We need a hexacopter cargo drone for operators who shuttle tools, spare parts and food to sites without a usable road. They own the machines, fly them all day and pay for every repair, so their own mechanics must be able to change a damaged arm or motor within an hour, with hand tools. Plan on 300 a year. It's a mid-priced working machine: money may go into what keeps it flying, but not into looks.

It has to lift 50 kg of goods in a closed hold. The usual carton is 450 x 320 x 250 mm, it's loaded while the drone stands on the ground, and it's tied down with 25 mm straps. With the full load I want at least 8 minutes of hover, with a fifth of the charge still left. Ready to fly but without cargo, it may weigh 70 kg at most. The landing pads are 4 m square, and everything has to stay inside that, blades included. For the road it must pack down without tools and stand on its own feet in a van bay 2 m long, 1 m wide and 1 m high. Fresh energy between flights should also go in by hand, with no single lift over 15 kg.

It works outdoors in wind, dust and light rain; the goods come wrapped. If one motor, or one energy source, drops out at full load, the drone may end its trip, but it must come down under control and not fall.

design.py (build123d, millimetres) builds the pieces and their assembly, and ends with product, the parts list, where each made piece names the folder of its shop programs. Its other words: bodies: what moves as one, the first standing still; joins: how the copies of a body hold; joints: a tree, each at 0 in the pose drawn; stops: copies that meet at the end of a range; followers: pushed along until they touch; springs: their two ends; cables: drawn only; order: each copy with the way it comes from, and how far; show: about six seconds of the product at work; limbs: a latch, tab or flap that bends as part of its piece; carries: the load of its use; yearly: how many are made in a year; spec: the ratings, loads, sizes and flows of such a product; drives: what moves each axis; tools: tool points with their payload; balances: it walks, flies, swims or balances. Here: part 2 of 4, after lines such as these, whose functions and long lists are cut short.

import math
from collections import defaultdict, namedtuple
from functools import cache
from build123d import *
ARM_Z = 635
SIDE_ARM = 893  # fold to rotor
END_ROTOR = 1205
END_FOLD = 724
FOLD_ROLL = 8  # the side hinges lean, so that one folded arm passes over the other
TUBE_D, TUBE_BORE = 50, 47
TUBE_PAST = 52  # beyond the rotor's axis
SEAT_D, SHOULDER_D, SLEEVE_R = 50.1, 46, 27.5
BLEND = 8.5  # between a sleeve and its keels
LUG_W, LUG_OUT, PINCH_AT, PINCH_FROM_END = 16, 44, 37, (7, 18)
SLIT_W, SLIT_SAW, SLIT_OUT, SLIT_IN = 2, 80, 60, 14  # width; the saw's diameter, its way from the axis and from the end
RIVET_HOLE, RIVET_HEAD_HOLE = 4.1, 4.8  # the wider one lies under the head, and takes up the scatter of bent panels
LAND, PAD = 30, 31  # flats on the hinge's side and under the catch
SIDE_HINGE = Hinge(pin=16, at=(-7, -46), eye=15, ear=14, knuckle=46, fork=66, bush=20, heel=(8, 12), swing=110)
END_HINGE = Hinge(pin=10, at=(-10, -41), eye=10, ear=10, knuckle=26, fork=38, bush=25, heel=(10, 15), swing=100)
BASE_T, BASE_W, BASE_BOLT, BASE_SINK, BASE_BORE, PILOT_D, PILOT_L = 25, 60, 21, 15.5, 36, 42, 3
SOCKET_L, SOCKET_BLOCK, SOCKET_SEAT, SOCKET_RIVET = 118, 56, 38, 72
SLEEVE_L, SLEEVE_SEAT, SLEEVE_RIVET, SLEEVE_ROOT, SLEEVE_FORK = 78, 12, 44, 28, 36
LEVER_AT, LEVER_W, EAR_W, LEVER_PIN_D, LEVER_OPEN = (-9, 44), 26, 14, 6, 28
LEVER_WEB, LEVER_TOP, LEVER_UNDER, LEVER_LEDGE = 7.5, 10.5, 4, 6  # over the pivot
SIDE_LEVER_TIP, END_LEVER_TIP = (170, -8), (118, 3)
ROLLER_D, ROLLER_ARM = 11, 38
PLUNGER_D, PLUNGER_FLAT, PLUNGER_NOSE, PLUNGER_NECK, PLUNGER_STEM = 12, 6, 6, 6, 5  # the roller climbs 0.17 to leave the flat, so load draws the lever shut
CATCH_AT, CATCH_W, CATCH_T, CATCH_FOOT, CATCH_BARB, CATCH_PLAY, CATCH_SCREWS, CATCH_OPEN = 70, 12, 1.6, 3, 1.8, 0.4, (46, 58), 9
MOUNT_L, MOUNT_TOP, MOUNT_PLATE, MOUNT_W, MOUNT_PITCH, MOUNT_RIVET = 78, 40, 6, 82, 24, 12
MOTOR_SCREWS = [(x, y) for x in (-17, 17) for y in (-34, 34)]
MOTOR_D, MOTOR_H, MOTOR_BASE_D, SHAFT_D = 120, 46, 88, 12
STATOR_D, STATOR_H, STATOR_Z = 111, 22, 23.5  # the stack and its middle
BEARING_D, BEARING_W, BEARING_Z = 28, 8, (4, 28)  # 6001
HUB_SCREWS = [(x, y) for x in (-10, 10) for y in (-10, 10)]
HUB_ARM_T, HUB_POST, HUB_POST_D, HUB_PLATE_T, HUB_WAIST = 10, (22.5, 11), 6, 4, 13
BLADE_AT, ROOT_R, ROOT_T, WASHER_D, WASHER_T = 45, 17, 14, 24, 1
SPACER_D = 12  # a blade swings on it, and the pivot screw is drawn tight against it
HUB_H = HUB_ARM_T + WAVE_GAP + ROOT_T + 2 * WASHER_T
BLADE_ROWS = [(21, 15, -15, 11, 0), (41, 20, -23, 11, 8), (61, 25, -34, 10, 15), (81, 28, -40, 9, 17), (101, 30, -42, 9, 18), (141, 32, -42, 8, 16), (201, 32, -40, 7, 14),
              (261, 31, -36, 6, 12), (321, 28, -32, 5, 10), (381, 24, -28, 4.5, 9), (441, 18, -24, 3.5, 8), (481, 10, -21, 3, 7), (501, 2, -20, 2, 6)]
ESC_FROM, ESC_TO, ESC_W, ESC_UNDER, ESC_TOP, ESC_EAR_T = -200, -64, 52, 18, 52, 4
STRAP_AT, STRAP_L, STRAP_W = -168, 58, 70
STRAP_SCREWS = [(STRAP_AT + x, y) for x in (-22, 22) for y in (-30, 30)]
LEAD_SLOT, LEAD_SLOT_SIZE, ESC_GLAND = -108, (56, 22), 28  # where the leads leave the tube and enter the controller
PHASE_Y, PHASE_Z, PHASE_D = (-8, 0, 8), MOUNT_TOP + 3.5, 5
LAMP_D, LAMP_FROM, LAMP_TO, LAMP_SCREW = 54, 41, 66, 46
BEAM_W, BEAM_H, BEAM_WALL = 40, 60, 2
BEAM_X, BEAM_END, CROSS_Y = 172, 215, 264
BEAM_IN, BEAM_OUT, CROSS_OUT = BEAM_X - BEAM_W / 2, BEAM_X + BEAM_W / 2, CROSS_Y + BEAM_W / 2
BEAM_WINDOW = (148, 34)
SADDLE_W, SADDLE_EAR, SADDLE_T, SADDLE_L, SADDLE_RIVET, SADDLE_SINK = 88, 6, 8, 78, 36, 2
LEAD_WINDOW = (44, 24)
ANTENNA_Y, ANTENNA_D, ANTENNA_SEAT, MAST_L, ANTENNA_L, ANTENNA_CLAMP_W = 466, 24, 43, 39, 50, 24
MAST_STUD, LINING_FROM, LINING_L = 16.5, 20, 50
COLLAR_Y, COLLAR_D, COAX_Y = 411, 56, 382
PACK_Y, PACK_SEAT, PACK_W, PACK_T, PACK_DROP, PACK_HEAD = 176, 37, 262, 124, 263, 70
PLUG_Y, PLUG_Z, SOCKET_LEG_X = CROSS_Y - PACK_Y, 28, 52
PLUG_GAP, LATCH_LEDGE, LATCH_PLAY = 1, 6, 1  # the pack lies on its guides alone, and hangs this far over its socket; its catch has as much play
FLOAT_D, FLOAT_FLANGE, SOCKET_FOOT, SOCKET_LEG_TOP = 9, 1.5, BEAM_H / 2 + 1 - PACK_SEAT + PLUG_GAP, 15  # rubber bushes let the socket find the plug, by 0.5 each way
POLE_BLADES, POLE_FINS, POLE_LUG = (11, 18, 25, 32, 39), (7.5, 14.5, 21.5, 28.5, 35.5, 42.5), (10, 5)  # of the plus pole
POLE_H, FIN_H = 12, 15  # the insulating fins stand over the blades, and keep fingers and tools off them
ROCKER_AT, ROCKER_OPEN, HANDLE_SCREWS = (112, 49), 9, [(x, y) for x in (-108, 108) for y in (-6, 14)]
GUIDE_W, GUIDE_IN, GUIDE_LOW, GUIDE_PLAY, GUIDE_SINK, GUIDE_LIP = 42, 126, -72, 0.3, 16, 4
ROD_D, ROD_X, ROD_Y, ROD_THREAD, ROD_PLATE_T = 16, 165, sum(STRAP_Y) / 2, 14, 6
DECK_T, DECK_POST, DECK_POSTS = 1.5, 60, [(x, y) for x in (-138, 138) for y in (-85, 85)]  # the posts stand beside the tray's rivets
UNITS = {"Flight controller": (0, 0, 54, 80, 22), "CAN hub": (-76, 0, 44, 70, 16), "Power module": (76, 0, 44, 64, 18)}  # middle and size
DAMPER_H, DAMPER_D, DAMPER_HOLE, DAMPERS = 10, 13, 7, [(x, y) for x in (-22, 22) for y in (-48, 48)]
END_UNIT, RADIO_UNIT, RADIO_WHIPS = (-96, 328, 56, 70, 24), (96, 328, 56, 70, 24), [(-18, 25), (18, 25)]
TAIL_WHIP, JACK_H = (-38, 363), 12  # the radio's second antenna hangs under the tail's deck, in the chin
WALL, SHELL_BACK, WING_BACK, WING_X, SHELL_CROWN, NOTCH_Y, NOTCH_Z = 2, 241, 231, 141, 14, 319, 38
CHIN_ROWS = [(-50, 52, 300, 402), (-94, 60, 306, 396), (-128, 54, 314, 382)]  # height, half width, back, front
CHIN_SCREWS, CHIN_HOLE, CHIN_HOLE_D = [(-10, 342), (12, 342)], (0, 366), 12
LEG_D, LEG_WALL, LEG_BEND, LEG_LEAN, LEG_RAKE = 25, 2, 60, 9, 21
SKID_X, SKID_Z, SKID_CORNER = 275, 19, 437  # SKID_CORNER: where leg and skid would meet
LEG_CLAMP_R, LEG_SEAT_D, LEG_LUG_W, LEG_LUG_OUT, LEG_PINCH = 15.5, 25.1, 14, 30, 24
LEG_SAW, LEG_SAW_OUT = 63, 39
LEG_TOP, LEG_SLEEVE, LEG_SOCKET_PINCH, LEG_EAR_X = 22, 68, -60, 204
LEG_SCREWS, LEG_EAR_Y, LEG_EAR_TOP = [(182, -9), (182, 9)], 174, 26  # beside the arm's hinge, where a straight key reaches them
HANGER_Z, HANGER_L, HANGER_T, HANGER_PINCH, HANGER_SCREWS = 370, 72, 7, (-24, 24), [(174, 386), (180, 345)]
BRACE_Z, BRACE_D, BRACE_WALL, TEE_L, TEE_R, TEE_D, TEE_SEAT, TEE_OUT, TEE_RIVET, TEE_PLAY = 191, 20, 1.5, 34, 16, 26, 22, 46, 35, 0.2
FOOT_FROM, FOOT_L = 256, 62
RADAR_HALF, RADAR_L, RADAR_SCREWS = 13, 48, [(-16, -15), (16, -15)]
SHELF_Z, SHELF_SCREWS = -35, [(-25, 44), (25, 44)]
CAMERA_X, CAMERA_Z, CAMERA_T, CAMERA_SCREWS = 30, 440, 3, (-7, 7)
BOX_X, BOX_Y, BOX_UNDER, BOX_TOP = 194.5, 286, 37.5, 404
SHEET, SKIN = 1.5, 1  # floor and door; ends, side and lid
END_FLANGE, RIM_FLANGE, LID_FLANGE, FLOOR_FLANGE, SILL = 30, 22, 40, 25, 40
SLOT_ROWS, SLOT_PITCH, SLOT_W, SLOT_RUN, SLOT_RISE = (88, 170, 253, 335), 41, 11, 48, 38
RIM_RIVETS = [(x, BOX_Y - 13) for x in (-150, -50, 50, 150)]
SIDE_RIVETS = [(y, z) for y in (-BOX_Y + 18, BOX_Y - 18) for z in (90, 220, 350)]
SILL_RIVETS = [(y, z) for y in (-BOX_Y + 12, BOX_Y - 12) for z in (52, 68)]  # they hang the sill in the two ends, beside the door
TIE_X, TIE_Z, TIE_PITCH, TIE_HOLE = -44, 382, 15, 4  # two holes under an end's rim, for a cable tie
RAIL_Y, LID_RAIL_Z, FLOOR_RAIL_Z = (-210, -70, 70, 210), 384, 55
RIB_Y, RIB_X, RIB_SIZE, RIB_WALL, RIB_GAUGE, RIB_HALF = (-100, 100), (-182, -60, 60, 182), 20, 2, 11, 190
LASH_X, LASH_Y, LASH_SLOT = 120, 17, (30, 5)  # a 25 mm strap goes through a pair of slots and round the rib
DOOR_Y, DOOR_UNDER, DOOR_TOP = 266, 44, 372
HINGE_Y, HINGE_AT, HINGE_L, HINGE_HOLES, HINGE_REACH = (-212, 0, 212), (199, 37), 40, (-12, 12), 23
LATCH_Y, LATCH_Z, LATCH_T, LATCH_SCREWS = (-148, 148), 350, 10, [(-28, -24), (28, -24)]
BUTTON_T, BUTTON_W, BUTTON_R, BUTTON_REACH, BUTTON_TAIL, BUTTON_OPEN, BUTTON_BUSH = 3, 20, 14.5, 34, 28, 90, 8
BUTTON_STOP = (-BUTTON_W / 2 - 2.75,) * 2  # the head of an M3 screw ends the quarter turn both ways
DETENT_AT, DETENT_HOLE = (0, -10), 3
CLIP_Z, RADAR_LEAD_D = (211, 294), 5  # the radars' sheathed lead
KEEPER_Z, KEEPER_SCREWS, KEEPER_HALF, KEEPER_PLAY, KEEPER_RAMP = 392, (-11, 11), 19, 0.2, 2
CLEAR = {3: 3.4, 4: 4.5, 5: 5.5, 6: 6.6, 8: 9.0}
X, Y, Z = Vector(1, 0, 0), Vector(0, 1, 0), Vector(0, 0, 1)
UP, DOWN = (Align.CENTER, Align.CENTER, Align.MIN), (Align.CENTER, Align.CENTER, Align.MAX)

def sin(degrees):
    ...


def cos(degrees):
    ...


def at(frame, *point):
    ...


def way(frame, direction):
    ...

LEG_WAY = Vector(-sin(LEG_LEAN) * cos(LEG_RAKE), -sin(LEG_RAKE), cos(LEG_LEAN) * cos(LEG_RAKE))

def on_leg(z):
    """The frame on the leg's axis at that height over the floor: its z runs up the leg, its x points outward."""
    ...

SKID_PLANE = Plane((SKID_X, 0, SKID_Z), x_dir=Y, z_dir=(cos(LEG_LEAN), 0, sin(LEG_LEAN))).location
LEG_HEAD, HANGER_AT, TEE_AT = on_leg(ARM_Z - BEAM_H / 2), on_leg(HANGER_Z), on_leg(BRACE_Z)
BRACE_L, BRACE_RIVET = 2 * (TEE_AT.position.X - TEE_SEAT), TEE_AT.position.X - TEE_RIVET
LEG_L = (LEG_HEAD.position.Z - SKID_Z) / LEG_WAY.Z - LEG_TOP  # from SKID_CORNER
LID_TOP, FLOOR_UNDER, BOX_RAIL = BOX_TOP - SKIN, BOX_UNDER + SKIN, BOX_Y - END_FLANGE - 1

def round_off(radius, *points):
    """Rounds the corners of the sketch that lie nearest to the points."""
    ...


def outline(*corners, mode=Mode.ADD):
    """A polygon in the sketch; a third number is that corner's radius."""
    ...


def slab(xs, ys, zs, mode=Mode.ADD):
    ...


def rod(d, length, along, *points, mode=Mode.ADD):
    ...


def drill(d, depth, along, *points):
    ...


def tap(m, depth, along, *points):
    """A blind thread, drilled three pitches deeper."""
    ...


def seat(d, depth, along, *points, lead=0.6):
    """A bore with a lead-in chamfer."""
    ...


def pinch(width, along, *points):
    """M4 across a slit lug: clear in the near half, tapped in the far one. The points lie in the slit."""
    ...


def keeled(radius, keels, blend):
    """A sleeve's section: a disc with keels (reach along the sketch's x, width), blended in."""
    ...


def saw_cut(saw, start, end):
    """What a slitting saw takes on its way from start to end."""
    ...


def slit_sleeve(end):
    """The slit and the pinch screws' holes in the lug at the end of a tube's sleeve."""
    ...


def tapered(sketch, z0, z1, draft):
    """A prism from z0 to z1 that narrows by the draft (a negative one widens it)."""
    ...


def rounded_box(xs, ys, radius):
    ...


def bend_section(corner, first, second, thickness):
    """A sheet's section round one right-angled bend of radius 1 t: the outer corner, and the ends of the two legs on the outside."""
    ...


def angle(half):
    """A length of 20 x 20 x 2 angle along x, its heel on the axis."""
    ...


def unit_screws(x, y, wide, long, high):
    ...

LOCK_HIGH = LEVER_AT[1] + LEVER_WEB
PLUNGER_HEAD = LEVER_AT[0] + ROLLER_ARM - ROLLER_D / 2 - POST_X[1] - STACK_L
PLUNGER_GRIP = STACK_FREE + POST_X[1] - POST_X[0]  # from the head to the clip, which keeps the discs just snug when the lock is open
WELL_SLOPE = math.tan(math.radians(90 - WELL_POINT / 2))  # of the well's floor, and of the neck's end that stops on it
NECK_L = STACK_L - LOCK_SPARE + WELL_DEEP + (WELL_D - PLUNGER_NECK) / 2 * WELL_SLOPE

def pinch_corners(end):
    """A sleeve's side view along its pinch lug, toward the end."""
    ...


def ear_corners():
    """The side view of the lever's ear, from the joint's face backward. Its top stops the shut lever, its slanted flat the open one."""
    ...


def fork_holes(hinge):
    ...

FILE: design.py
def make_outer_sleeve():
    (x, y), ear = END_HINGE.at, END_HINGE.ear
    with BuildPart() as part:
        extrude(Plane.YZ * keeled(SLEEVE_R, [(LOCK_HIGH, EAR_W), (-LUG_OUT, LUG_W)], BLEND), amount=-SLEEVE_L)
        extrude(Plane.YZ * keeled(SLEEVE_R, [(y - ear, END_HINGE.fork)], BLEND), amount=-SLEEVE_FORK)
        with BuildSketch():
            outline((x - ear, y - ear, 8), (0, y - ear, ear), *ear_corners(), (-27, LAND, 5.5), (-SLEEVE_L, LAND), *pinch_corners(-SLEEVE_L)[::-1], (-30, -LAND, 5.5))
        extrude(amount=SLEEVE_R + 1, both=True, mode=Mode.INTERSECT)
        fork_holes(END_HINGE)
        seat(SEAT_D, SLEEVE_L - SLEEVE_SEAT, X, (-SLEEVE_L, 0, 0))
        drill(SHOULDER_D, SLEEVE_SEAT, -X, (0, 0, 0))
        slit_sleeve(-SLEEVE_L)
        drill(RIVET_HOLE, 2 * SLEEVE_R, -Z, (-SLEEVE_RIVET, 0, SLEEVE_R))
    return part.part


def lever(tip):
    """Its pivot is the origin. The catch stands in the window, guarded against knocks, and hooks over the ledge."""
    ledge, under = CATCH_AT - LEVER_AT[0] + 0.1, LEVER_TOP - LEVER_UNDER
    with BuildPart() as part:
        with BuildSketch():
            outline((-7, -7, 6.5), (ROLLER_ARM + 7, -7, 6), (ROLLER_ARM + 14, LEVER_UNDER, 5.5), (ledge + 11, LEVER_UNDER, 20), (tip[0], tip[1] - under + 1, 2), (*tip, 2), (ledge + 12, LEVER_TOP, 26), (-7, LEVER_TOP, 2))
        extrude(amount=LEVER_W / 2, both=True)
        for xs, wide, radius, ys in (((-20, ROLLER_ARM + 20), EAR_W + 0.2, 5.5, (-8, LEVER_WEB)), ((ledge - 14, ledge), CATCH_W + 7, 3, (0, 12)), ((ledge - 14, ledge + 7), CATCH_W + 7, 3, (LEVER_LEDGE, 12))):
            extrude(Plane.XZ.offset(-ys[0]) * rounded_box(xs, (-wide / 2, wide / 2), radius), amount=ys[0] - ys[1], mode=Mode.SUBTRACT)
        drill(LEVER_PIN_D, LEVER_W, -Z, (0, 0, LEVER_W / 2), (ROLLER_ARM, 0, LEVER_W / 2))
    return part.part


def make_side_lever():
    return lever(SIDE_LEVER_TIP)


def make_end_lever():
    return lever(END_LEVER_TIP)


def catch_body():
    foot, barb, back = PAD + CATCH_FOOT, LEVER_AT[1] + LEVER_LEDGE + CATCH_PLAY, CATCH_AT - CATCH_T
    with BuildPart() as body:
        with BuildSketch():
            outline((CATCH_SCREWS[0] - 5, PAD), (CATCH_AT, PAD), (CATCH_AT, barb), (CATCH_AT + CATCH_BARB, barb), (CATCH_AT + CATCH_BARB, barb + 0.6), (CATCH_AT - 0.4, barb + 4),
                    (back, barb + 4), (back, foot, 0.8), (CATCH_SCREWS[0] - 5, foot))
        extrude(amount=CATCH_W / 2, both=True, taper=0.5)
    return body.part


def make_catch():  # the second catch, which holds the lever down
    with BuildPart() as part:
        add(catch_body())
        drill(CLEAR[3], CATCH_FOOT, Y, *[(x, PAD, 0) for x in CATCH_SCREWS])
    return part.part


CLIPS = {SIDE_HINGE.pin: (12, 23, 1.3), END_HINGE.pin: (8, 16, 1), LEVER_PIN_D: (5, 11, 0.7), PLUNGER_STEM: (4, 9, 0.7)}  # DIN 6799: groove, outside, thickness
PIN_PLAY, PIN_FLOAT, PIN_RELIEF, PIN_HEAD, PIN_TAIL, SIDE_PIN_BORE = 0.04, 0.3, 0.2, 2, 4, 9
PLUNGER_PLAY, PLUNGER_TAIL = 0.1, 2.5


def pin(d, grip, bore=0):
    """A hardened and ground pin with a relief under its head and a groove for its clip; the head bears on z = 0."""
    groove, _, clip = CLIPS[d]
    r, end, at_clip = (d - PIN_PLAY) / 2, -grip - PIN_TAIL, -grip - PIN_FLOAT
    with BuildPart() as part:
        with BuildSketch(Plane.XZ):
            outline((bore / 2, PIN_HEAD), (d / 2 + 2, PIN_HEAD), (d / 2 + 2, 0), (r - PIN_RELIEF, 0), (r - PIN_RELIEF, -clip - 0.05), (r, -clip - 0.05), (r, at_clip),
                    (groove / 2, at_clip), (groove / 2, at_clip - clip - 0.05), (r, at_clip - clip - 0.05), (r, end + 0.6), (r - 0.6, end), (bore / 2, end))
        revolve(axis=Axis.Z)
    return part.part


def make_side_pin():
    return pin(SIDE_HINGE.pin, SIDE_HINGE.fork, SIDE_PIN_BORE)


def make_end_pin():
    return pin(END_HINGE.pin, END_HINGE.fork)


def make_lever_pin():
    return pin(LEVER_PIN_D, LEVER_W)


def make_lock_plunger():  # its head bears on the discs at z = 0
    (groove, _, clip), neck, stem = CLIPS[PLUNGER_STEM], PLUNGER_NECK / 2, (PLUNGER_STEM - PLUNGER_PLAY) / 2
    shoulder, end = -NECK_L - (neck - stem) * WELL_SLOPE, -PLUNGER_GRIP - PLUNGER_TAIL
    rim = PLUNGER_HEAD - PLUNGER_NOSE + math.sqrt(PLUNGER_NOSE ** 2 - (PLUNGER_D - PLUNGER_FLAT) ** 2 / 4)
    with BuildPart() as part:
        with BuildSketch(Plane.XZ):
            with BuildLine():
                Polyline((PLUNGER_D / 2, rim), (PLUNGER_D / 2, 0), (neck, 0), (neck, -NECK_L), (stem, shoulder), (stem, -PLUNGER_GRIP), (groove / 2, -PLUNGER_GRIP), (groove / 2, -PLUNGER_GRIP - clip - 0.05),
                         (stem, -PLUNGER_GRIP - clip - 0.05), (stem, end + 0.4), (stem - 0.4, end), (0, end), (0, PLUNGER_HEAD), (PLUNGER_FLAT / 2, PLUNGER_HEAD))
                RadiusArc((PLUNGER_FLAT / 2, PLUNGER_HEAD), (PLUNGER_D / 2, rim), PLUNGER_NOSE)
            make_face()
        revolve(axis=Axis.Z)
    return part.part


def make_roller():
    with BuildPart() as part:
        Cylinder(ROLLER_D / 2, EAR_W)
        chamfer(part.edges().filter_by(GeomType.CIRCLE).sort_by(Axis.Z)[-1], 0.3)
        Hole(LEVER_PIN_D / 2)
    return part.part


# ---------------------------------------------------------------- drive pods

def make_motor_mount():
    half, wide, under = MOUNT_L / 2, MOUNT_W / 2, MOUNT_TOP - MOUNT_PLATE
    with BuildPart() as part:
        with BuildSketch(Plane.YZ):
            add(keeled(SLEEVE_R, [(-LUG_OUT, LUG_W)], BLEND), rotation=90)
            outline((-wide, MOUNT_TOP), (-wide, under), (-5, under), (-5, 0), (5, 0), (5, under), (wide, under), (wide, MOUNT_TOP))
            neck = math.sqrt((SLEEVE_R + BLEND) ** 2 - (under - BLEND) ** 2)  # the blends under the plate have their centres here
            touch = SLEEVE_R / (SLEEVE_R + BLEND)
            outline((-neck, under), (-neck * touch, (under - BLEND) * touch), (neck * touch, (under - BLEND) * touch), (neck, under))
            with Locations((-neck, under - BLEND), (neck, under - BLEND)):
                Circle(BLEND, mode=Mode.SUBTRACT)
        extrude(amount=half, both=True)
        with BuildSketch():
            corners = [(half, SLEEVE_R + 1), (half - 14, wide, 10)]
            outline(*corners, *[(-c[0], *c[1:]) for c in corners[::-1]], *[(-c[0], -c[1], *c[2:]) for c in corners], *[(c[0], -c[1], *c[2:]) for c in corners[::-1]])
        extrude(amount=LUG_OUT, both=True, mode=Mode.INTERSECT)
        seat(SEAT_D, MOUNT_L, -X, (half, 0, 0))
        drill(48, MOUNT_TOP - SLEEVE_R, -Z, (0, 0, MOUNT_TOP))
        with BuildSketch(Plane.XZ):
            with Locations(*[(k * MOUNT_PITCH, -3) for k in (-1, 0, 1)]):
                SlotOverall(28, 12, rotation=90)  # the windows between the clamp's bands
        extrude(amount=wide, both=True, mode=Mode.SUBTRACT)
        slab((-half, half), (-SLIT_W / 2, SLIT_W / 2), (-LUG_OUT, 0), Mode.SUBTRACT)
        pinch(LUG_W, -Y, *[(k * MOUNT_PITCH, 0, -PINCH_AT) for k in (-1, 0, 1)])
        drill(CLEAR[4], MOUNT_PLATE, -Z, *[(x, y, MOUNT_TOP) for x, y in MOTOR_SCREWS])
        drill(RIVET_HOLE, 2 * SLEEVE_R, -Y, (MOUNT_RIVET, SLEEVE_R, 0))
    return part.part


def make_controller_strap():
    top, wide = ESC_UNDER - 1, STRAP_W / 2
    with BuildPart() as part:
        with BuildSketch(Plane.YZ):
            Circle(SLEEVE_R)
            outline((-wide, top), (-wide, 2), (0, 2), (wide, 2), (wide, top))
            make_hull()
            with Locations((0, top + SLEEVE_R)):
                Rectangle(STRAP_W, 2 * SLEEVE_R, mode=Mode.SUBTRACT)
            with Locations((0, SLEEVE_R)):
                SlotCenterToCenter(2 * SLEEVE_R, SEAT_D, rotation=90, mode=Mode.SUBTRACT)
        extrude(amount=STRAP_L / 2, both=True)
        with BuildSketch(Plane.XZ):
            outline((-STRAP_L / 2, top), (-STRAP_L / 2, 2), (-17, -SLEEVE_R - 1), (17, -SLEEVE_R - 1), (STRAP_L / 2, 2), (STRAP_L / 2, top))
            with Locations((-8, -4), (8, -4)):
                SlotOverall(26, 9, rotation=90, mode=Mode.SUBTRACT)
        extrude(amount=wide, both=True, mode=Mode.INTERSECT)
        tap(4, 9, -Z, *[(x - STRAP_AT, y, top) for x, y in STRAP_SCREWS])
    return part.part


def dog_bone(half):
    """Two round ends, with a middle that swells or is waisted to that half width."""
    with BuildSketch() as shape:
        SlotCenterToCenter(2 * BLADE_AT, 2 * min(half, ROOT_R))
        with Locations(*([(0, 0)] if half > ROOT_R else [(-BLADE_AT, 0), (BLADE_AT, 0)])):
            Circle(max(half, ROOT_R))
        step = math.sqrt(abs(half ** 2 - ROOT_R ** 2))
        round_off(20, *[(sx * (step if half > ROOT_R else BLADE_AT - step), sy * min(half, ROOT_R)) for sx in (-1, 1) for sy in (-1, 1)])
    return shape.sketch


def make_hub():
    with BuildPart() as part:
        extrude(dog_bone(22), amount=HUB_ARM_T)
        rod(HUB_POST_D, HUB_H - WASHER_T, Z, *[(sx * HUB_POST[0], sy * HUB_POST[1], 0) for sx in (-1, 1) for sy in (-1, 1)])  # they stop the folded blades
        seat(SHAFT_D, HUB_ARM_T, Z, (0, 0, 0), lead=0.4)
        drill(CLEAR[4], HUB_ARM_T, Z, *[(x, y, 0) for x, y in HUB_SCREWS])
        drill(8, HUB_ARM_T, Z, (-BLADE_AT, 0, 0), (BLADE_AT, 0, 0))
    return part.part


def make_hub_plate():
    pivots = [Vector(-BLADE_AT, 0), Vector(BLADE_AT, 0)]
    with BuildPart() as part:
        extrude(dog_bone(HUB_WAIST), amount=HUB_PLATE_T)
        rod(WASHER_D, HUB_PLATE_T + 1, Z, *pivots)
        drill(15, 1, Z, *[p + Z * HUB_PLATE_T for p in pivots])
        drill(8.2, HUB_PLATE_T, Z, *pivots)
    return part.part


# ---------------------------------------------------------------- landing gear

def tee_holes():
    """Where the tees' rivets pass through the legs, and which way, in the landing frame's own plane."""
    tee = SKID_PLANE.inverse() * TEE_AT
    return [(Vector(side * tee.position.X, tee.position.Y), Vector(side * way(tee, Y).X, way(tee, Y).Y, way(tee, Y).Z)) for side in (-1, 1)]


def make_landing_frame():
    top = (SKID_CORNER - LEG_L * sin(LEG_RAKE), LEG_L * cos(LEG_RAKE))
    with BuildPart() as part:
        with BuildLine() as path:
            FilletPolyline((-top[0], top[1]), (-SKID_CORNER, 0), (SKID_CORNER, 0), top, radius=LEG_BEND)
        with BuildSketch(Plane((-top[0], top[1], 0), z_dir=(-sin(LEG_RAKE), -cos(LEG_RAKE), 0))):
            Circle(LEG_D / 2)
            Circle(LEG_D / 2 - LEG_WALL, mode=Mode.SUBTRACT)
        sweep(path=path.line)
        for point, across in tee_holes():
            drill(RIVET_HOLE, LEG_D + 2, -across, point + across * (LEG_D / 2 + 1))
    return part.part


def leg_socket():
    """In the leg's frame. The sleeve takes the leg; the head bears under the side beam and its ear lies on the beam's outside."""
    world, r, under = LEG_HEAD.inverse(), LEG_CLAMP_R, LEG_HEAD.position.Z
    half = r / way(LEG_HEAD, Y).Y
    flank = lambda side, z: (on_leg(z).position.Y + side * half, z)  # the head's two flanks, seen from the side
    top, turn = ARM_Z + LEG_EAR_TOP, under + (BEAM_END - 1 - half - LEG_HEAD.position.Y) * LEG_WAY.Z / LEG_WAY.Y
    with BuildSketch() as ear:
        outline(flank(-1, under - 12), (*flank(-1, under - 2), 7), (LEG_EAR_Y, ARM_Z - 16, 7), (LEG_EAR_Y, top, r), (*flank(1, top), r), flank(1, turn), (BEAM_END - 1, under - 12))
    with BuildPart() as part:
        extrude(Plane.XY.offset(-LEG_SLEEVE) * keeled(r, [(-LEG_LUG_OUT, LEG_LUG_W)], 6.5), amount=LEG_SLEEVE - LEG_TOP - 2)
        slab((-r - 1, 32), (-r, r), (-LEG_TOP - 2, 70))
        with BuildSketch(Plane.XZ):
            outline((-LEG_LUG_OUT, -LEG_SLEEVE), (40, -LEG_SLEEVE), (40, 80), (-r - 1, 80), (-r - 1, -40, 5.5), (-LEG_LUG_OUT, -52, 3))
        extrude(amount=r, both=True, mode=Mode.INTERSECT)
        with Locations(world):
            slab((100, 300), (100, 300), (under, 800), Mode.SUBTRACT)
        with BuildPart(mode=Mode.SUBTRACT):  # the ear's flat outside
            slab((0, 60), (-r, r), (-LEG_TOP - 2, 90))
            with Locations(world):
                slab((LEG_EAR_X, 300), (100, 300), (500, 800), Mode.INTERSECT)
        extrude(world * (Plane.YZ.offset(BEAM_OUT) * ear.sketch), amount=LEG_EAR_X - BEAM_OUT, dir=way(world, X))
        seat(LEG_SEAT_D, LEG_SLEEVE - LEG_TOP, Z, (0, 0, -LEG_SLEEVE))
        extrude(Plane.XZ * saw_cut(LEG_SAW, (-LEG_SAW_OUT, -LEG_SLEEVE + 10), (-LEG_SAW_OUT, -LEG_SLEEVE - LEG_SAW)), amount=SLIT_W / 2, both=True, mode=Mode.SUBTRACT)
        pinch(LEG_LUG_W, -Y, (-LEG_PINCH, 0, LEG_SOCKET_PINCH))
        drill(CLEAR[6], 20, way(world, -X), *[at(world, LEG_EAR_X, y, ARM_Z + z) for y, z in LEG_SCREWS])
    return part.part


def make_leg_socket_a():
    return leg_socket()


def make_leg_socket_b():
    return mirror(leg_socket(), Plane.XZ)


def hanger():
    """In the leg's frame: a clamp with a plate that lies on the end of the box."""
    world, r = HANGER_AT.inverse(), LEG_CLAMP_R
    with BuildPart() as part:
        with BuildSketch():
            add(keeled(r, [(LEG_LUG_OUT, LEG_LUG_W)], BLEND))
            outline((-62, 8), (-62, -34), (-20, -34), (-20, 0), (0, 0), (0, 8))
            round_off(BLEND, (-math.sqrt(r ** 2 - 8 ** 2), 8))
            centre = (BLEND - 20, -math.sqrt((r + BLEND) ** 2 - (20 - BLEND) ** 2))  # the blend behind the clamp
            outline((-20, 0), (-20, centre[1]), centre, (0, 0))
            with Locations(centre):
                Circle(BLEND, mode=Mode.SUBTRACT)
        extrude(amount=HANGER_L / 2, both=True)
        back = Plane(at(world, HANGER_AT.position.X, BOX_Y, HANGER_Z), x_dir=Z.cross(way(world, Y)), z_dir=way(world, -Y))
        for face, beside, depth in ((back, r + 0.5, 80), (back.offset(-HANGER_T), r + 9.5, -80)):
            with BuildSketch(face):
                with Locations((math.copysign(50 + beside, -back.x_dir.X), 0)):
                    Rectangle(100, 200)
            extrude(amount=depth, mode=Mode.SUBTRACT)
        seat(LEG_SEAT_D, HANGER_L, -Z, (0, 0, HANGER_L / 2))
        slab((0, LEG_LUG_OUT), (-SLIT_W / 2, SLIT_W / 2), (-HANGER_L, HANGER_L), Mode.SUBTRACT)
        pinch(LEG_LUG_W, -Y, *[(LEG_PINCH, 0, z) for z in HANGER_PINCH])
        drill(5, HANGER_T, way(world, Y), *[at(world, x, BOX_Y, z) for x, z in HANGER_SCREWS])
    return part.part


def make_hanger_a():
    return hanger()


def make_hanger_b():
    return mirror(hanger(), Plane.XZ)


def make_tee():
    inward = way(TEE_AT.inverse(), -X)
    with BuildPart() as part:
        extrude(keeled(TEE_R, [(-30, TEE_D + 1)], 6.5), amount=TEE_L / 2, both=True)
        drill(80, 20, inward, inward * (TEE_SEAT - 1))
        rod(TEE_D, TEE_OUT - TEE_SEAT + 1, inward, inward * (TEE_SEAT - 1))
        seat(BRACE_D + TEE_PLAY, TEE_OUT - TEE_SEAT, -inward, inward * TEE_OUT)
        seat(LEG_D + TEE_PLAY, TEE_L, -Z, (0, 0, TEE_L / 2))
        drill(RIVET_HOLE, 2 * TEE_R, -Y, (0, TEE_R, 0))
        drill(RIVET_HOLE, TEE_D, -Y, inward * TEE_RIVET + Y * TEE_D / 2)
    return part.part


def make_brace():
    with BuildPart() as part:
        rod(BRACE_D, BRACE_L, X, (-BRACE_L / 2, 0, 0))
        drill(BRACE_D - 2 * BRACE_WALL, BRACE_L, X, (-BRACE_L / 2, 0, 0))
        drill(RIVET_HOLE, BRACE_D, Y, *[(side * BRACE_RIVET, -BRACE_D / 2, 0) for side in (-1, 1)])
    return part.part


FOOT_BORE = LEG_D - 0.6  # stretched over the skid
FOOT_PROFILE = [(FOOT_BORE / 2, 0), (16, 0), (SKID_Z, 4), (SKID_Z, 30), (15.5, 34), (15.5, 46), (SKID_Z - 0.5, 50), (SKID_Z - 0.5, FOOT_L - 3), (16, FOOT_L), (FOOT_BORE / 2, FOOT_L)]


def make_foot():
    with BuildPart() as part:
        with BuildSketch(Plane.XZ):
            outline(*FOOT_PROFILE)
        revolve(axis=Axis.Z)
    return part.part


def make_radar_clamp():
    with BuildPart() as part:
        extrude(Plane.YZ * rounded_box((-RADAR_HALF, RADAR_HALF), (-21, 21), 2), amount=RADAR_L / 2, both=True)
        seat(BRACE_D + 0.1, RADAR_L, -X, (RADAR_L / 2, 0, 0))
        slab((-RADAR_L, RADAR_L), (-SLIT_W / 2, SLIT_W / 2), (0, 21), Mode.SUBTRACT)
        pinch(2 * RADAR_HALF, -Y, *[(x, 0, -z) for x, z in RADAR_SCREWS])
        drill(CLEAR[4], 2 * RADAR_HALF, -Y, *[(x, RADAR_HALF, z) for x, z in RADAR_SCREWS])
    return part.part


def make_radar_shelf():
    with BuildPart() as part:
        extrude(Plane.YZ * bend_section((RADAR_HALF, SHELF_Z), (RADAR_HALF, -5), (68, SHELF_Z), DECK_T), amount=36, both=True)
        drill(CLEAR[4], DECK_T, Y, *[(x, RADAR_HALF, z) for x, z in RADAR_SCREWS])
        drill(CLEAR[3], DECK_T, Z, *[(x, y, SHELF_Z) for x, y in SHELF_SCREWS])
    return part.part


def make_camera_bracket():
    drop = CAMERA_Z - ARM_Z - CHIN_ROWS[-1][0]
    with BuildPart() as part:
        extrude(Plane.XZ * bend_section((-CAMERA_X - CAMERA_T, 0), (20, 0), (-CAMERA_X - CAMERA_T, drop - 15), CAMERA_T), amount=11, both=True)
        drill(CLEAR[3], CAMERA_T, -Z, *[(x, 0, 0) for x, _ in CHIN_SCREWS])
        drill(CLEAR[3], CAMERA_T, -X, *[(-CAMERA_X, 0, drop + z) for z in CAMERA_SCREWS])
    return part.part



def slots(half, slant):
    """Four rows of slanted slots, as wide as half to each side."""
    count = int(half / SLOT_PITCH) + 1
    with BuildSketch() as pattern:
        for z in SLOT_ROWS:
            for k in range(-count, count + 1):
                x0, x1 = max(k * SLOT_PITCH - SLOT_RUN / 2, -half), min(k * SLOT_PITCH + SLOT_RUN / 2, half)
                if x1 - x0 > 10:
                    end = lambda x: (x, z + slant * (x - k * SLOT_PITCH) * SLOT_RISE / SLOT_RUN)
                    SlotCenterPoint(end((x0 + x1) / 2), end(x1), SLOT_W)
    return pattern.sketch


def make_box_end():
    flat, middle = 2 * SKIN + 0.5, (BOX_UNDER + BOX_TOP) / 2
    with BuildPart() as part:
        for side, z in ((-1, BOX_UNDER), (1, BOX_TOP)):
            extrude(Plane.YZ * bend_section((BOX_Y, z), (BOX_Y, middle), (BOX_Y - RIM_FLANGE, z), SKIN), amount=BOX_X - flat, both=True)
            extrude(Plane.XY.offset(middle) * bend_section((side * BOX_X, BOX_Y), (0, BOX_Y), (side * BOX_X, BOX_Y - END_FLANGE), SKIN), amount=BOX_TOP - middle - flat, both=True)
        for side, z in ((-1, BOX_UNDER), (1, BOX_TOP)):
            drill(RIVET_HEAD_HOLE, SKIN, -Z * side, *[(x, y, z) for x, y in RIM_RIVETS])
            drill(RIVET_HOLE, SKIN, -X * side, *[(side * BOX_X, y, z) for y, z in SIDE_RIVETS if y > 0])
            drill(RIVET_HEAD_HOLE, SKIN, -X * side, *[(side * BOX_X, y, z) for y, z in SILL_RIVETS if y > 0])
            drill(TIE_HOLE, SKIN, -Y, (TIE_X + side * TIE_PITCH / 2, BOX_Y, TIE_Z))
            drill(CLEAR[5], SKIN, -Y, *[(side * x, BOX_Y, z) for x, z in HANGER_SCREWS])
        extrude(Plane.XZ.offset(-BOX_Y) * slots(163, 1), amount=SKIN, mode=Mode.SUBTRACT)
    return part.part


def box_pan(z, up, flanges, thick):
    """The floor or the lid: its outside lies at z, its two long edges are bent toward up. flanges: each one's outside, height and half length."""
    with BuildPart() as part:
        slab([x - math.copysign(3 * thick, x) for x, *_ in flanges], (-BOX_Y + 3 * SKIN, BOX_Y - 3 * SKIN), (z, z + up * thick))
        for x, high, half in flanges:
            extrude(Plane.XZ * bend_section((x, z), (0, z), (x, z + up * high), thick), amount=half, both=True)
        drill(RIVET_HOLE, thick, Z * up, *[(x, side * y, z) for x, y in RIM_RIVETS for side in (-1, 1)])
    return part.part

def make_box_floor():
    with BuildPart() as part:
        add(box_pan(FLOOR_UNDER, 1, [(-BOX_X, FLOOR_FLANGE, BOX_RAIL), (BOX_X - SKIN, SILL, BOX_Y - 3 * SKIN)], SHEET))  # the sill runs on inside the ends' flanges
        drill(RIVET_HOLE, SHEET, -X, *[(BOX_X - SKIN, y, z) for y, z in SILL_RIVETS])
        drill(RIVET_HOLE, SHEET, X, *[(-BOX_X, y, FLOOR_RAIL_Z) for y in RAIL_Y])
        drill(RIVET_HEAD_HOLE, SHEET, Z, *[(x, y, FLOOR_UNDER) for x in RIB_X for y in RIB_Y])
        drill(RIVET_HOLE, SHEET, Z, *[(HINGE_AT[0] - HINGE_REACH, y + dy, FLOOR_UNDER) for y in HINGE_Y for dy in HINGE_HOLES])
        with BuildSketch(Plane.XY.offset(FLOOR_UNDER)):
            with Locations(*[(0, y) for y in RIB_Y]):
                with GridLocations(2 * LASH_X, 2 * LASH_Y, 2, 2):
                    SlotOverall(*LASH_SLOT)
        extrude(amount=SHEET, mode=Mode.SUBTRACT)
        drill(10, SHEET, -X, *[(BOX_X - SKIN, y + dy, HINGE_AT[1] + HINGE_REACH) for y in HINGE_Y for dy in HINGE_HOLES])  # the sill clears the door's rivets
    return part.part


def make_box_lid():
    with BuildPart() as part:
        add(box_pan(LID_TOP, -1, [(side * BOX_X, LID_FLANGE, BOX_RAIL) for side in (-1, 1)], SKIN))
        drill(RIVET_HOLE, SKIN, X, *[(-BOX_X, y, LID_RAIL_Z) for y in RAIL_Y])
        drill(CLEAR[4], SKIN, -X, *[(BOX_X, y + dy, KEEPER_Z) for y in LATCH_Y for dy in KEEPER_SCREWS])
        drill(CLEAR[5], SKIN, -Z, *[(sx * ROD_X, sy * ROD_Y, LID_TOP) for sx in (-1, 1) for sy in (-1, 1)])
    return part.part


def make_box_side():
    with BuildPart() as part:
        with BuildSketch():
            add(rounded_box((-BOX_Y + 2, BOX_Y - 2), (BOX_UNDER + 3, BOX_TOP - 3), 3))
            add(slots(240, -1), mode=Mode.SUBTRACT)
            with Locations(*SIDE_RIVETS, *[(y, z) for y in RAIL_Y for z in (LID_RAIL_Z, FLOOR_RAIL_Z)]):
                Circle(RIVET_HEAD_HOLE / 2, mode=Mode.SUBTRACT)
        extrude(amount=SKIN)
    return part.part


def make_door():
    with BuildPart() as part:
        with BuildSketch():
            add(rounded_box((-DOOR_Y, DOOR_Y), (DOOR_UNDER, DOOR_TOP), 3))
            for points, d in (([(y + dy, HINGE_AT[1] + HINGE_REACH) for y in HINGE_Y for dy in HINGE_HOLES], RIVET_HOLE), ([(y, LATCH_Z) for y in LATCH_Y], CLEAR[5]),
                              ([(y + dy, LATCH_Z + dz) for y in LATCH_Y for dy, dz in LATCH_SCREWS], CLEAR[4]), ([(y + DETENT_AT[0], LATCH_Z + DETENT_AT[1]) for y in LATCH_Y], CLEAR[6])):
                with Locations(*points):
                    Circle(d / 2, mode=Mode.SUBTRACT)
        extrude(amount=SHEET)
    return part.part


def make_floor_rib():
    with BuildPart() as part:
        add(angle(RIB_HALF))
        drill(RIVET_HOLE, RIB_WALL, Z, *[(x, RIB_GAUGE, 0) for x in RIB_X])
    return part.part


def make_latch_plate():
    with BuildPart() as part:
        with BuildSketch():
            outline((-58, -32, 3), (58, -32, 3), (0, 15, 10))
        extrude(amount=LATCH_T)
        drill(5, LATCH_T, Z, (0, 0, 0))
        drill(4, LATCH_T, Z, *LATCH_SCREWS)
        drill(6, LATCH_T, Z, DETENT_AT)
        drill(3, LATCH_T, Z, BUTTON_STOP)
    return part.part


def make_latch_button():
    half = BUTTON_W / 2
    with BuildPart() as part:
        extrude(Plane.YZ * bend_section((-BUTTON_TAIL, 0), (0, 0), (-BUTTON_TAIL, 20), BUTTON_T), amount=half, both=True)  # the tail stands up for the thumb
        with BuildSketch():
            outline((-half, 0), (half, 0), (half, BUTTON_REACH, 4), (-half, BUTTON_REACH, 4))
            Circle(BUTTON_R)
        extrude(amount=BUTTON_T)
        drill(BUTTON_BUSH + 0.2, BUTTON_T, Z, (0, 0, 0))
        drill(DETENT_HOLE, BUTTON_T, Z, DETENT_AT, at(Rot(0, 0, -BUTTON_OPEN), *DETENT_AT))  # the ball drops in, shut and open
    return part.part


def make_keeper():
    lip = SHEET + LATCH_T + BUTTON_T + KEEPER_PLAY
    with BuildPart() as part:
        extrude(rounded_box((-KEEPER_HALF, KEEPER_HALF), (-18, 7), 4), amount=lip + 4)
        with BuildSketch(Plane.XZ.offset(6)):  # the lip's ramps draw the door shut
            half = [(KEEPER_HALF, 0), (KEEPER_HALF, lip + KEEPER_RAMP), (BUTTON_W / 2, lip)]
            outline(*half, *[(-x, z) for x, z in half[::-1]])
        extrude(amount=12, mode=Mode.SUBTRACT)
        tap(4, 10, Z, *[(x, 0, 0) for x in KEEPER_SCREWS])
    return part.part


# ---------------------------------------------------------------- bought units

def lead_slot(grow=0):
    with BuildSketch() as shape:
        with Locations((LEAD_SLOT, 0)):
            SlotOverall(*[size + 2 * grow for size in LEAD_SLOT_SIZE])
    return shape.sketch


def carbon_tube(start, end, rivets, pod=True):
    """Rolled carbon tube 50 x 47, bought cut and slotted. Its outer ply is clear glass, which keeps the carbon off the aluminium.
    rivets: each pair's place and its angle from upright; their holes are drilled through the clamped sleeve's."""
    with BuildPart() as part:
        rod(TUBE_D, end - start, X, (start, 0, 0))
        drill(TUBE_BORE, end - start, X, (start, 0, 0))
        for x, angle in [*rivets, *[(MOUNT_RIVET, 90)] * pod]:
            across = Vector(0, -sin(angle), cos(angle))
            drill(RIVET_HOLE, TUBE_D + 2, -across, X * x + across * (TUBE_D / 2 + 1))
        if pod:
            extrude(lead_slot(), amount=TUBE_D, mode=Mode.SUBTRACT)
            drill(CLEAR[3], TUBE_D, -Z, (LAMP_SCREW, 0, 0))
        else:
            with BuildSketch():
                with Locations((ANTENNA_Y, 0)):
                    SlotOverall(18, 9)  # for the antenna's lead
            extrude(amount=TUBE_D, mode=Mode.SUBTRACT)
            drill(8, TUBE_D, Y, (COAX_Y, 0, 0))
    return part.part


def make_side_tube():
    return carbon_tube(SOCKET_SEAT - SIDE_ARM, TUBE_PAST, [(SOCKET_RIVET - SIDE_ARM, FOLD_ROLL)])


def make_end_tube():
    return carbon_tube(END_FOLD + SLEEVE_SEAT - END_ROTOR, TUBE_PAST, [(END_FOLD + SLEEVE_RIVET - END_ROTOR, 90)])


def make_stub_tube():
    return carbon_tube(CROSS_OUT + SADDLE_T, END_FOLD - SLEEVE_SEAT, [(CROSS_OUT + SADDLE_RIVET, 0), (END_FOLD - SLEEVE_RIVET, 90)], pod=False)


def make_motor_base():
    top = BEARING_Z[1] + BEARING_W
    with BuildPart() as part:
        with BuildSketch(Plane.XZ):  # the post, with its two bearing seats
            seat_r = BEARING_D / 2
            outline((seat_r, 0), (MOTOR_BASE_D / 2, 0), (MOTOR_BASE_D / 2, 7), (19, 7), (19, top), (seat_r, top), (seat_r, BEARING_Z[1]), (seat_r - 1.5, BEARING_Z[1]),
                    (seat_r - 1.5, BEARING_Z[0] + BEARING_W), (seat_r, BEARING_Z[0] + BEARING_W))
        revolve(axis=Axis.Z)
        drill(4, 7, Z, *[(x, y, 0) for x, y in MOTOR_SCREWS])
    return part.part


def make_motor_stator():
    with BuildPart() as part:
        with Locations((0, 0, STATOR_Z)):
            Cylinder(STATOR_D / 2, STATOR_H)  # the laminations
            Cylinder(STATOR_D / 2 - 2.5, STATOR_H + 9)  # the windings' heads
            with PolarLocations(STATOR_D / 2 - 4, 36):
                Box(18, 1.6, 40, mode=Mode.SUBTRACT)
            Cylinder(39, 40, mode=Mode.SUBTRACT)
            Cylinder(39, 8)
            with PolarLocations(29, 6):
                Cylinder(7, 8, mode=Mode.SUBTRACT)
            Cylinder(19, 40, mode=Mode.SUBTRACT)
    return part.part


def make_motor_bearing():
    with BuildPart() as part:
        with BuildSketch(Plane.XZ):
            a, b = SHAFT_D / 2 + 0.02, BEARING_D / 2
            outline((a, 0), (8.5, 0), (8.5, 0.6), (11.5, 0.6), (11.5, 0), (b, 0), (b, BEARING_W), (11.5, BEARING_W), (11.5, BEARING_W - 0.6), (8.5, BEARING_W - 0.6), (8.5, BEARING_W), (a, BEARING_W))
        revolve(axis=Axis.Z)
    return part.part


def make_motor_bell():
    r, top, magnets = MOTOR_D / 2, BEARING_Z[1] + BEARING_W, [STATOR_Z + side * (STATOR_H / 2 + 1) for side in (-1, 1)]
    with BuildPart() as part:
        with BuildSketch(Plane.XZ):  # retainer, shaft, pilot, lid, and the yoke with its magnets
            outline((0, 1), (8, 1), (8, BEARING_Z[0] - 0.05), (SHAFT_D / 2, BEARING_Z[0] - 0.05), (SHAFT_D / 2, top + 0.05), (8, top + 0.05), (8, top + 2), (21, top + 2), (24, MOTOR_H - 3), (r - 2, MOTOR_H - 6.5), (r - 2, magnets[1]),
                    (STATOR_D / 2 + 0.5, magnets[1]), (STATOR_D / 2 + 0.5, magnets[0]), (r - 2, magnets[0]), (r - 2, 8), (r, 8), (r, MOTOR_H - 5.5), (r - 1.5, MOTOR_H - 4), (23, MOTOR_H - 0.5), (23, MOTOR_H),
                    (SHAFT_D / 2 - 0.02, MOTOR_H), (SHAFT_D / 2 - 0.02, MOTOR_H + 5), (0, MOTOR_H + 5))
        revolve(axis=Axis.Z)
        with Locations((0, 0, MOTOR_H - 7.5)):
            with PolarLocations(r, 12):
                Box(9, 22, 2, mode=Mode.SUBTRACT)  # vents under the lid
        with Locations((0, 0, MOTOR_H - 4.5)):
            with PolarLocations(r - 9, 6, start_angle=30):
                Cylinder(1.5, 4, align=UP, mode=Mode.SUBTRACT)  # for balancing
        drill(4, 7.5, -Z, *[(x, y, MOTOR_H) for x, y in HUB_SCREWS])
    return part.part


def aerofoil(x, lead, trail, thick, pitch):
    """A blade's section at x: a cambered oval, thickest near the leading edge."""
    points, chord = [], (lead - trail) / cos(pitch)
    for k in range(16):
        along = (1 - cos(k * 22.5)) / 2
        shape = min(abs(pitch) / 6, 1)
        high = thick / 2 * sin(k * 22.5) * (1 + shape * (0.5 - along)) + shape * 0.12 * chord * along * (1 - along)
        y = lead / cos(pitch) - chord * along
        points.append((x, y * cos(pitch) - high * sin(pitch), y * sin(pitch) + high * cos(pitch) - 1.5 * shape))
    return Face(Wire([Edge.make_spline([Vector(p) for p in points], periodic=True, parameters=list(range(17)))]))


def blade_row(x):
    a, b = next(pair for pair in zip(BLADE_ROWS, BLADE_ROWS[1:]) if x <= pair[1][0])
    return [u + (v - u) * (x - a[0]) / (b[0] - a[0]) for u, v in zip(a, b)]


@cache
def blade():
    with BuildPart() as part:
        with BuildSketch():
            outline((-ROOT_R, -ROOT_R, ROOT_R - 0.01), (24, -ROOT_R, 4), (24, ROOT_R, 4), (-ROOT_R, ROOT_R, ROOT_R - 0.01))
        extrude(amount=ROOT_T / 2, both=True)
        loft([aerofoil(*blade_row(x)) for x in range(BLADE_ROWS[0][0], BLADE_ROWS[-1][0] + 1, 20)])
        Hole(SPACER_D / 2 + 0.05)
    return part.part


def make_blade_ccw():
    return blade()


def make_blade_cw():
    return mirror(blade(), Plane.XZ)


def make_speed_controller():
    half = ESC_W / 2
    with BuildPart() as part:
        with BuildSketch(Plane.YZ.offset(ESC_FROM)):
            outline((-half, ESC_UNDER), (half, ESC_UNDER), (half, 38), (half - 1, 38), (half - 3, ESC_TOP, 3), (3 - half, ESC_TOP, 3), (1 - half, 38), (-half, 38))
        extrude(amount=ESC_TO - ESC_FROM)
        slab((STRAP_AT - STRAP_L / 2, STRAP_AT + STRAP_L / 2), (-STRAP_W / 2, STRAP_W / 2), (ESC_UNDER, ESC_UNDER + ESC_EAR_T))
        add(tapered(rounded_box((ESC_FROM + 6, ESC_FROM + 46), (-20, 20), 3), ESC_TOP, ESC_TOP + 13, 10))  # over the capacitors
        with Locations((ESC_TO - 46, 0, ESC_TOP)):
            with GridLocations(0, 5.5, 1, 8):
                Box(82, 2, 9, align=UP)  # fins, in the rotor's wash
        slab((ESC_TO, -MOUNT_L / 2), (-13, 13), (MOUNT_TOP, MOUNT_TOP + 7))  # the phase leads' duct, under the bell
        drill(MOTOR_BASE_D, 7, Z, (0, 0, MOUNT_TOP))
        drill(PHASE_D + 0.2, -ESC_TO, X, *[(ESC_TO, y, PHASE_Z) for y in PHASE_Y])
        drill(TUBE_D, ESC_TO - ESC_FROM, X, (ESC_FROM, 0, 0))
        extrude(lead_slot(3), amount=ESC_GLAND, mode=Mode.SUBTRACT)
        drill(CLEAR[4], ESC_EAR_T, Z, *[(x, y, ESC_UNDER) for x, y in STRAP_SCREWS])
    return part.part


def make_position_lamp():
    r, spigot = LAMP_D / 2, TUBE_BORE / 2 - 0.05
    with BuildPart() as part:
        with BuildSketch():
            outline((LAMP_TO - 1, 0), (LAMP_TO - 1, r - 5), (LAMP_TO, r - 4), (LAMP_TO, r - 1.5), (LAMP_TO - 1.5, r), (LAMP_FROM, r), (LAMP_FROM, SEAT_D / 2), (TUBE_PAST, SEAT_D / 2), (TUBE_PAST, spigot),
                    (LAMP_FROM, spigot), (LAMP_FROM, 17), (TUBE_PAST, 17), (TUBE_PAST, 0))
        revolve(axis=Axis.X)
        drill(3.5, 12, -X, *[(LAMP_TO, (r + 0.5) * cos(a), (r + 0.5) * sin(a)) for a in range(10, 360, 20)])  # the rim's flutes
        drill(3, r, -Z, (LAMP_SCREW, 0, 0))
        drill(CLEAR[3], 3, Z, (LAMP_SCREW, 0, -r))
    return part.part


def make_battery():
    wide, thick = PACK_W / 2, PACK_T / 2
    with BuildPart() as part:
        extrude(rounded_box((-wide, wide), (-thick, thick), 6), amount=-PACK_DROP)
        for side in (-1, 1):
            loft([Pos(0, 0, z) * rounded_box((side * (GUIDE_IN - play), side * (wide + 1)), (-GUIDE_W / 2 - play, GUIDE_W / 2 + play), 0.2)  # grooves for the guides, flared at the foot
                  for z, play in ((0, GUIDE_PLAY), (20 - PACK_DROP, GUIDE_PLAY), (-PACK_DROP, 4))], ruled=True, mode=Mode.SUBTRACT)
            for x in (-112, -96, 96, 112):
                slab((x - 4, x + 4), (side * (thick - 1.5), side * thick), (-200, -30), Mode.SUBTRACT)
        extrude(rounded_box((-wide - 6, wide + 6), (-thick - 1, thick + 1), 5), amount=PLUG_Z)
        add(tapered(rounded_box((-wide - 3, wide + 3), (-thick, thick - 6), 8), PLUG_Z, PACK_HEAD, 3))
        add(tapered(rounded_box((-55, 55), (-thick - 14, 0), 8), PLUG_Z, PACK_HEAD, 3))  # carries the display
        extrude(Pos(0, 0, PLUG_Z) * rounded_box((-58, 58), (0, PLUG_Y + 22), 6), amount=27)  # the plug's housing
        for side in (-1, 1):
            slab((side * (wide - 6), side * (wide + 4)), (-40, 38), (PACK_HEAD - 18, PACK_HEAD), Mode.SUBTRACT)  # finger grips
            slab((side * (wide + 3), side * (wide + 6)), (-36, 36), (6, 14), Mode.SUBTRACT)  # the clips that close the head
        add(tapered(rounded_box((-88, 88), (-26, 34), 10), PACK_HEAD, PACK_HEAD - 5, 30), mode=Mode.SUBTRACT)  # room for the knuckles, under the handle
        extrude(Pos(0, 0, PLUG_Z - 8) * (rounded_box((-wide - 7, wide + 7), (-thick - 2, thick + 2), 5) - rounded_box((-wide - 5.2, wide + 5.2), (-thick - 0.2, thick + 0.2), 4.2)), amount=1, mode=Mode.SUBTRACT)  # the head's seam
        with BuildSketch(Plane.XZ.offset(-PLUG_Y)):  # flared slots: sprung ones for the blades, loose ones for the fins
            for x, half in (*[(x, 0.8) for x in POLE_BLADES], *[(x, 1.3) for x in POLE_FINS], (2.5, 0.5)):
                with Locations((-x, PLUG_Z), (x, PLUG_Z)):
                    outline((-half - 0.4, 0), (half + 0.4, 0), (half, 1.5), (half, FIN_H + 0.5), (-half, FIN_H + 0.5), (-half, 1.5))
        extrude(amount=9.5, both=True, mode=Mode.SUBTRACT)
        slab((-23.2, 23.2), (PLUG_Y - 6, PLUG_Y + 22), (ROCKER_AT[1] - 4, PACK_HEAD), Mode.SUBTRACT)
        for side in (-1, 1):
            slab((side * 23.2, side * 29), (PLUG_Y + 20, ROCKER_AT[0] + 5), (ROCKER_AT[1] - 6, ROCKER_AT[1] + 6))
        rod(3, 50, X, (-25, *ROCKER_AT))
        drill(4, 9, -Z, *[(x, y, PACK_HEAD) for x, y in HANDLE_SCREWS])
        add(make_battery_display(), mode=Mode.SUBTRACT)
    return part.part


def make_battery_handle():
    with BuildPart() as part:
        with BuildSketch(Plane.XZ.offset(-4)):
            half = [(114, PACK_HEAD), (114, PACK_HEAD + 5), (66, PACK_HEAD + 43, 14)]
            under = [(60, PACK_HEAD + 31, 10), (96, PACK_HEAD)]
            outline(*half, *[(-c[0], *c[1:]) for c in half[::-1] + under[::-1]], *under)
        extrude(amount=20, both=True)
        drill(8.5, 20, Z, *[(x, y, PACK_HEAD + 3) for x, y in HANDLE_SCREWS])
        drill(CLEAR[4], 3, Z, *[(x, y, PACK_HEAD) for x, y in HANDLE_SCREWS])
    return part.part


def make_battery_display():
    with BuildPart() as part:
        extrude(Pos(0, 0, PACK_HEAD + 0.5) * rounded_box((-30, 30), (-66, -46), 2), amount=-4)
        extrude(Pos(0, 0, PACK_HEAD - 2) * rounded_box((-32, 32), (-68, -44), 2), amount=-1.5)  # its flange, under the case
        rod(8, 2, Z, (20, -56, PACK_HEAD))  # the output's button
    return part.part


def make_battery_catch():
    (y, z), barb = ROCKER_AT, PLUG_Z - PLUG_GAP - LATCH_LEDGE - LATCH_PLAY
    with BuildPart() as part:
        with BuildSketch(Plane.YZ):
            outline((y - 28, z + 2), (y - 4, z + 2), (y - 4, z - 3), (y - 1.5, z - 3), (y - 1.5, barb), (y - 4, barb), (y - 4, barb - 1), (y + 2.5, barb - 6), (y + 3.5, z + 5), (y - 12, z + 5), (y - 12, z + 8), (y - 28, z + 8))
        extrude(amount=23, both=True)
        drill(3.1, 46, X, (-23, y, z))
    return part.part


POLES = [Pos(0, PLUG_Y) * Rot(0, 0, turn) for turn in (0, 180)]


def contact_blades(xs, thick, long, high):
    """Upright blades on the socket's face, their tips pointed."""
    half = thick / 2
    with BuildPart() as blades:
        with BuildSketch(Plane.XZ):
            with Locations(*[(x, PLUG_Z) for x in xs]):
                outline((-half, -2), (half, -2), (half, high - 2), (0.2, high), (-0.2, high), (-half, high - 2))
        extrude(amount=long / 2, both=True)
    return blades.part


def make_battery_pole():  # a bank of blades on a bar, with the lug for its lead
    with BuildPart() as part:
        slab((5, 41), (-7, 10), (PLUG_Z - 6, PLUG_Z - 2))
        add(contact_blades(POLE_BLADES, 1.6, 14, POLE_H))
        rod(8, PLUG_Z - 14, Z, (*POLE_LUG, 8))
    return part.part


def make_battery_socket():
    with BuildPart() as part:
        slab((-46, 46), (PLUG_Y - 18, PLUG_Y + 19), (8, PLUG_Z))
        slab((-23, 23), (PLUG_Y + 19, PLUG_Y + 22), (PLUG_Z - LATCH_LEDGE, PLUG_Z))  # the catch hooks under this ledge
        for side in (-1, 1):
            slab((side * 45, side * 59), (PLUG_Y - 9, PLUG_Y + 9), (SOCKET_FOOT + FLOAT_FLANGE, SOCKET_LEG_TOP - FLOAT_FLANGE))
            drill(FLOAT_D, 30, Z, (side * SOCKET_LEG_X, PLUG_Y, SOCKET_FOOT))
        with Locations(*POLES):
            add(contact_blades([2.5], 1, 8, POLE_H - 3))  # CAN, made last and broken first
            add(contact_blades(POLE_FINS, 2, 18, FIN_H))
            add(make_battery_pole(), mode=Mode.SUBTRACT)
    return part.part


def make_socket_bush():  # rubber round a flanged steel sleeve, which the screw is drawn tight against
    high = SOCKET_LEG_TOP - SOCKET_FOOT
    with BuildPart() as part:
        Cylinder(FLOAT_D / 2, high, align=UP)
        rod(FLOAT_D + 2.6, FLOAT_FLANGE, Z, (0, 0, 0), (0, 0, high - FLOAT_FLANGE))
        drill(CLEAR[4], high, Z, (0, 0, 0))
    return part.part


def make_antenna():
    with BuildPart() as part:
        Cylinder(ANTENNA_D / 2, ANTENNA_L, align=UP)
        fillet(part.edges().sort_by(Axis.Z)[-1], 2)
        rod(8, 9, -Z, (0, 0, 0))
    return part.part


def edging(size, radius, wall):
    """Rubber edging round a window in a wall that lies from z = 0 to -wall."""
    with BuildPart() as part:
        for grow, top, thick, mode in ((0, 0, wall, Mode.ADD), (2, 0.8, 0.8, Mode.ADD), (2, -wall, 0.8, Mode.ADD), (-1, 1, wall + 2, Mode.SUBTRACT)):
            with BuildSketch(Plane.XY.offset(top)):
                RectangleRounded(size[0] + 2 * grow, size[1] + 2 * grow, radius + grow)
            extrude(amount=-thick, mode=mode)
    return part.part


def make_beam_edging():
    return edging(BEAM_WINDOW, 10, BEAM_WALL)


def make_saddle_edging():
    return edging(LEAD_WINDOW, 6, SADDLE_EAR + BEAM_WALL)


def open_grommet(hole, wall):
    with BuildPart() as part:
        with BuildSketch(Plane.XZ):
            r, lip = hole / 2, hole / 2 + 2
            outline((r - 1, 0.8), (lip, 0.8), (lip, 0), (r, 0), (r, -wall), (lip, -wall), (lip, -wall - 0.8), (r - 1, -wall - 0.8))
        revolve(axis=Axis.Z)
    return part.part


def make_beam_grommet():  # where an end arm's leads leave the cross beam
    return open_grommet(BASE_BORE, BEAM_WALL)


def make_chin_grommet():  # where the sensors' leads leave the nose
    return open_grommet(CHIN_HOLE_D, WALL)


def make_slot_edging():  # as it sits in the arm tube's slot
    with BuildPart() as part:
        extrude(Pos(0, 0, 19) * lead_slot(1.5), amount=ESC_GLAND - 20.5)
        add(make_end_tube(), mode=Mode.SUBTRACT)
        extrude(lead_slot(-1), amount=TUBE_D, mode=Mode.SUBTRACT)
    return part.part


def make_grommet():  # as it sits in the stub's wall
    with BuildPart() as part:
        rod(9.6, 2.5, Y, (COAX_Y, TUBE_BORE / 2 - 1.5, 0))  # the lip that is pushed through
        rod(12, 2.5, Y, (COAX_Y, TUBE_D / 2 - 1, 0))
        add(make_stub_tube(), mode=Mode.SUBTRACT)
        drill(3.2, TUBE_D, Y, (COAX_Y, 0, 0))
    return part.part


def make_cable_clip():
    with BuildPart() as part:
        extrude(rounded_box((-8, 8), (-5, 5), 1.5), amount=RADAR_LEAD_D + 2)
        drill(RADAR_LEAD_D + 0.1, 10, Y, (0, -5, RADAR_LEAD_D / 2 + 0.6))
    return part.part


def make_cable_tie():  # as it lies round the radars' lead, through the box's end
    half, out = TIE_PITCH / 2 - 1.5, -RADAR_LEAD_D - 0.8
    with BuildPart() as part:
        for grow, mode in ((1, Mode.ADD), (0, Mode.SUBTRACT)):
            with BuildSketch():
                outline((-half - grow, SKIN + grow), (half + grow, SKIN + grow), (half + grow, out - grow, 4 + grow), (-half - grow, out - grow, 4 + grow))
            extrude(amount=1.25, both=True, mode=mode)
        slab((-2.5, 2.5), (SKIN, SKIN + 4), (-2.2, 2.2))  # its head
    return part.part


def make_lead_sleeve():  # lines the mast and the tube's slot
    return make_ring(4, 7, LINING_L)


def make_damper():  # a hollow ball, whose necks are pulled through the deck and the plate
    neck, lip, middle = DAMPER_HOLE / 2, DAMPER_HOLE / 2 + 1, DAMPER_H / 2
    lower = [(2.5, -DECK_T - 1.2), (lip - 0.5, -DECK_T - 1.2), (lip, -DECK_T), (neck, -DECK_T), (neck, 0), (lip + 0.5, 0)]
    with BuildPart() as part:
        with BuildSketch(Plane.XZ):
            outline(*lower, (DAMPER_D / 2 + 0.3, middle, 6), *[(r, DAMPER_H - z) for r, z in lower[::-1]], (2.5, DAMPER_H - 1), (DAMPER_D / 2 - 1, middle, 2), (2.5, 1))
        revolve(axis=Axis.Z)
    return part.part


def make_antenna_jack():
    with BuildPart() as part:
        with BuildSketch():
            RegularPolygon(5, 6, major_radius=False)
        extrude(amount=6)
        Cylinder(2.5, JACK_H, align=UP)
        drill(6, 5.5, Z, (0, 0, 0))
    return part.part


def module(wide, long, high):
    """A cased unit with a row of keyed sockets at each side"""
    with BuildPart() as part:
        extrude(rounded_box((-wide / 2, wide / 2), (-long / 2, long / 2), 4), amount=high)
        chamfer(part.edges().group_by(Axis.Z)[-1], 1.2)
        with Locations((0, 0, high / 2)):
            with GridLocations(wide, 14, 2, 4):
                Box(4, 10, 5, mode=Mode.SUBTRACT)
        drill(3, 7, Z, *[(x, y, 0) for x, y in unit_screws(0, 0, wide, long, high)])
    return part.part


def make_flight_controller():
    return module(*UNITS["Flight controller"][2:])


def make_can_hub():
    return module(*UNITS["CAN hub"][2:])


def make_power_module():
    return module(*UNITS["Power module"][2:])


def make_satellite_receiver():
    return module(*END_UNIT[2:])


def make_radio():
    high = RADIO_UNIT[4]
    with BuildPart() as part:
        add(module(*RADIO_UNIT[2:]))
        drill(36, 5, -Z, (0, 0, high))  # its fan
        with Locations((0, 0, high - 5)):
            Cylinder(7, 4, align=UP)
            with PolarLocations(11, 7):
                Box(11, 1.5, 4, align=UP)
        drill(6, 8, -Z, *[(x, y, high) for x, y in RADIO_WHIPS])
    return part.part


def make_radio_antenna():  # one stands inside the plastic nose, one hangs inside the tail
    with BuildPart() as part:
        Cylinder(4.5, 80, align=UP)
        fillet(part.edges().sort_by(Axis.Z)[-1], 3)
        rod(6, 6, -Z, (0, 0, 0))
    return part.part
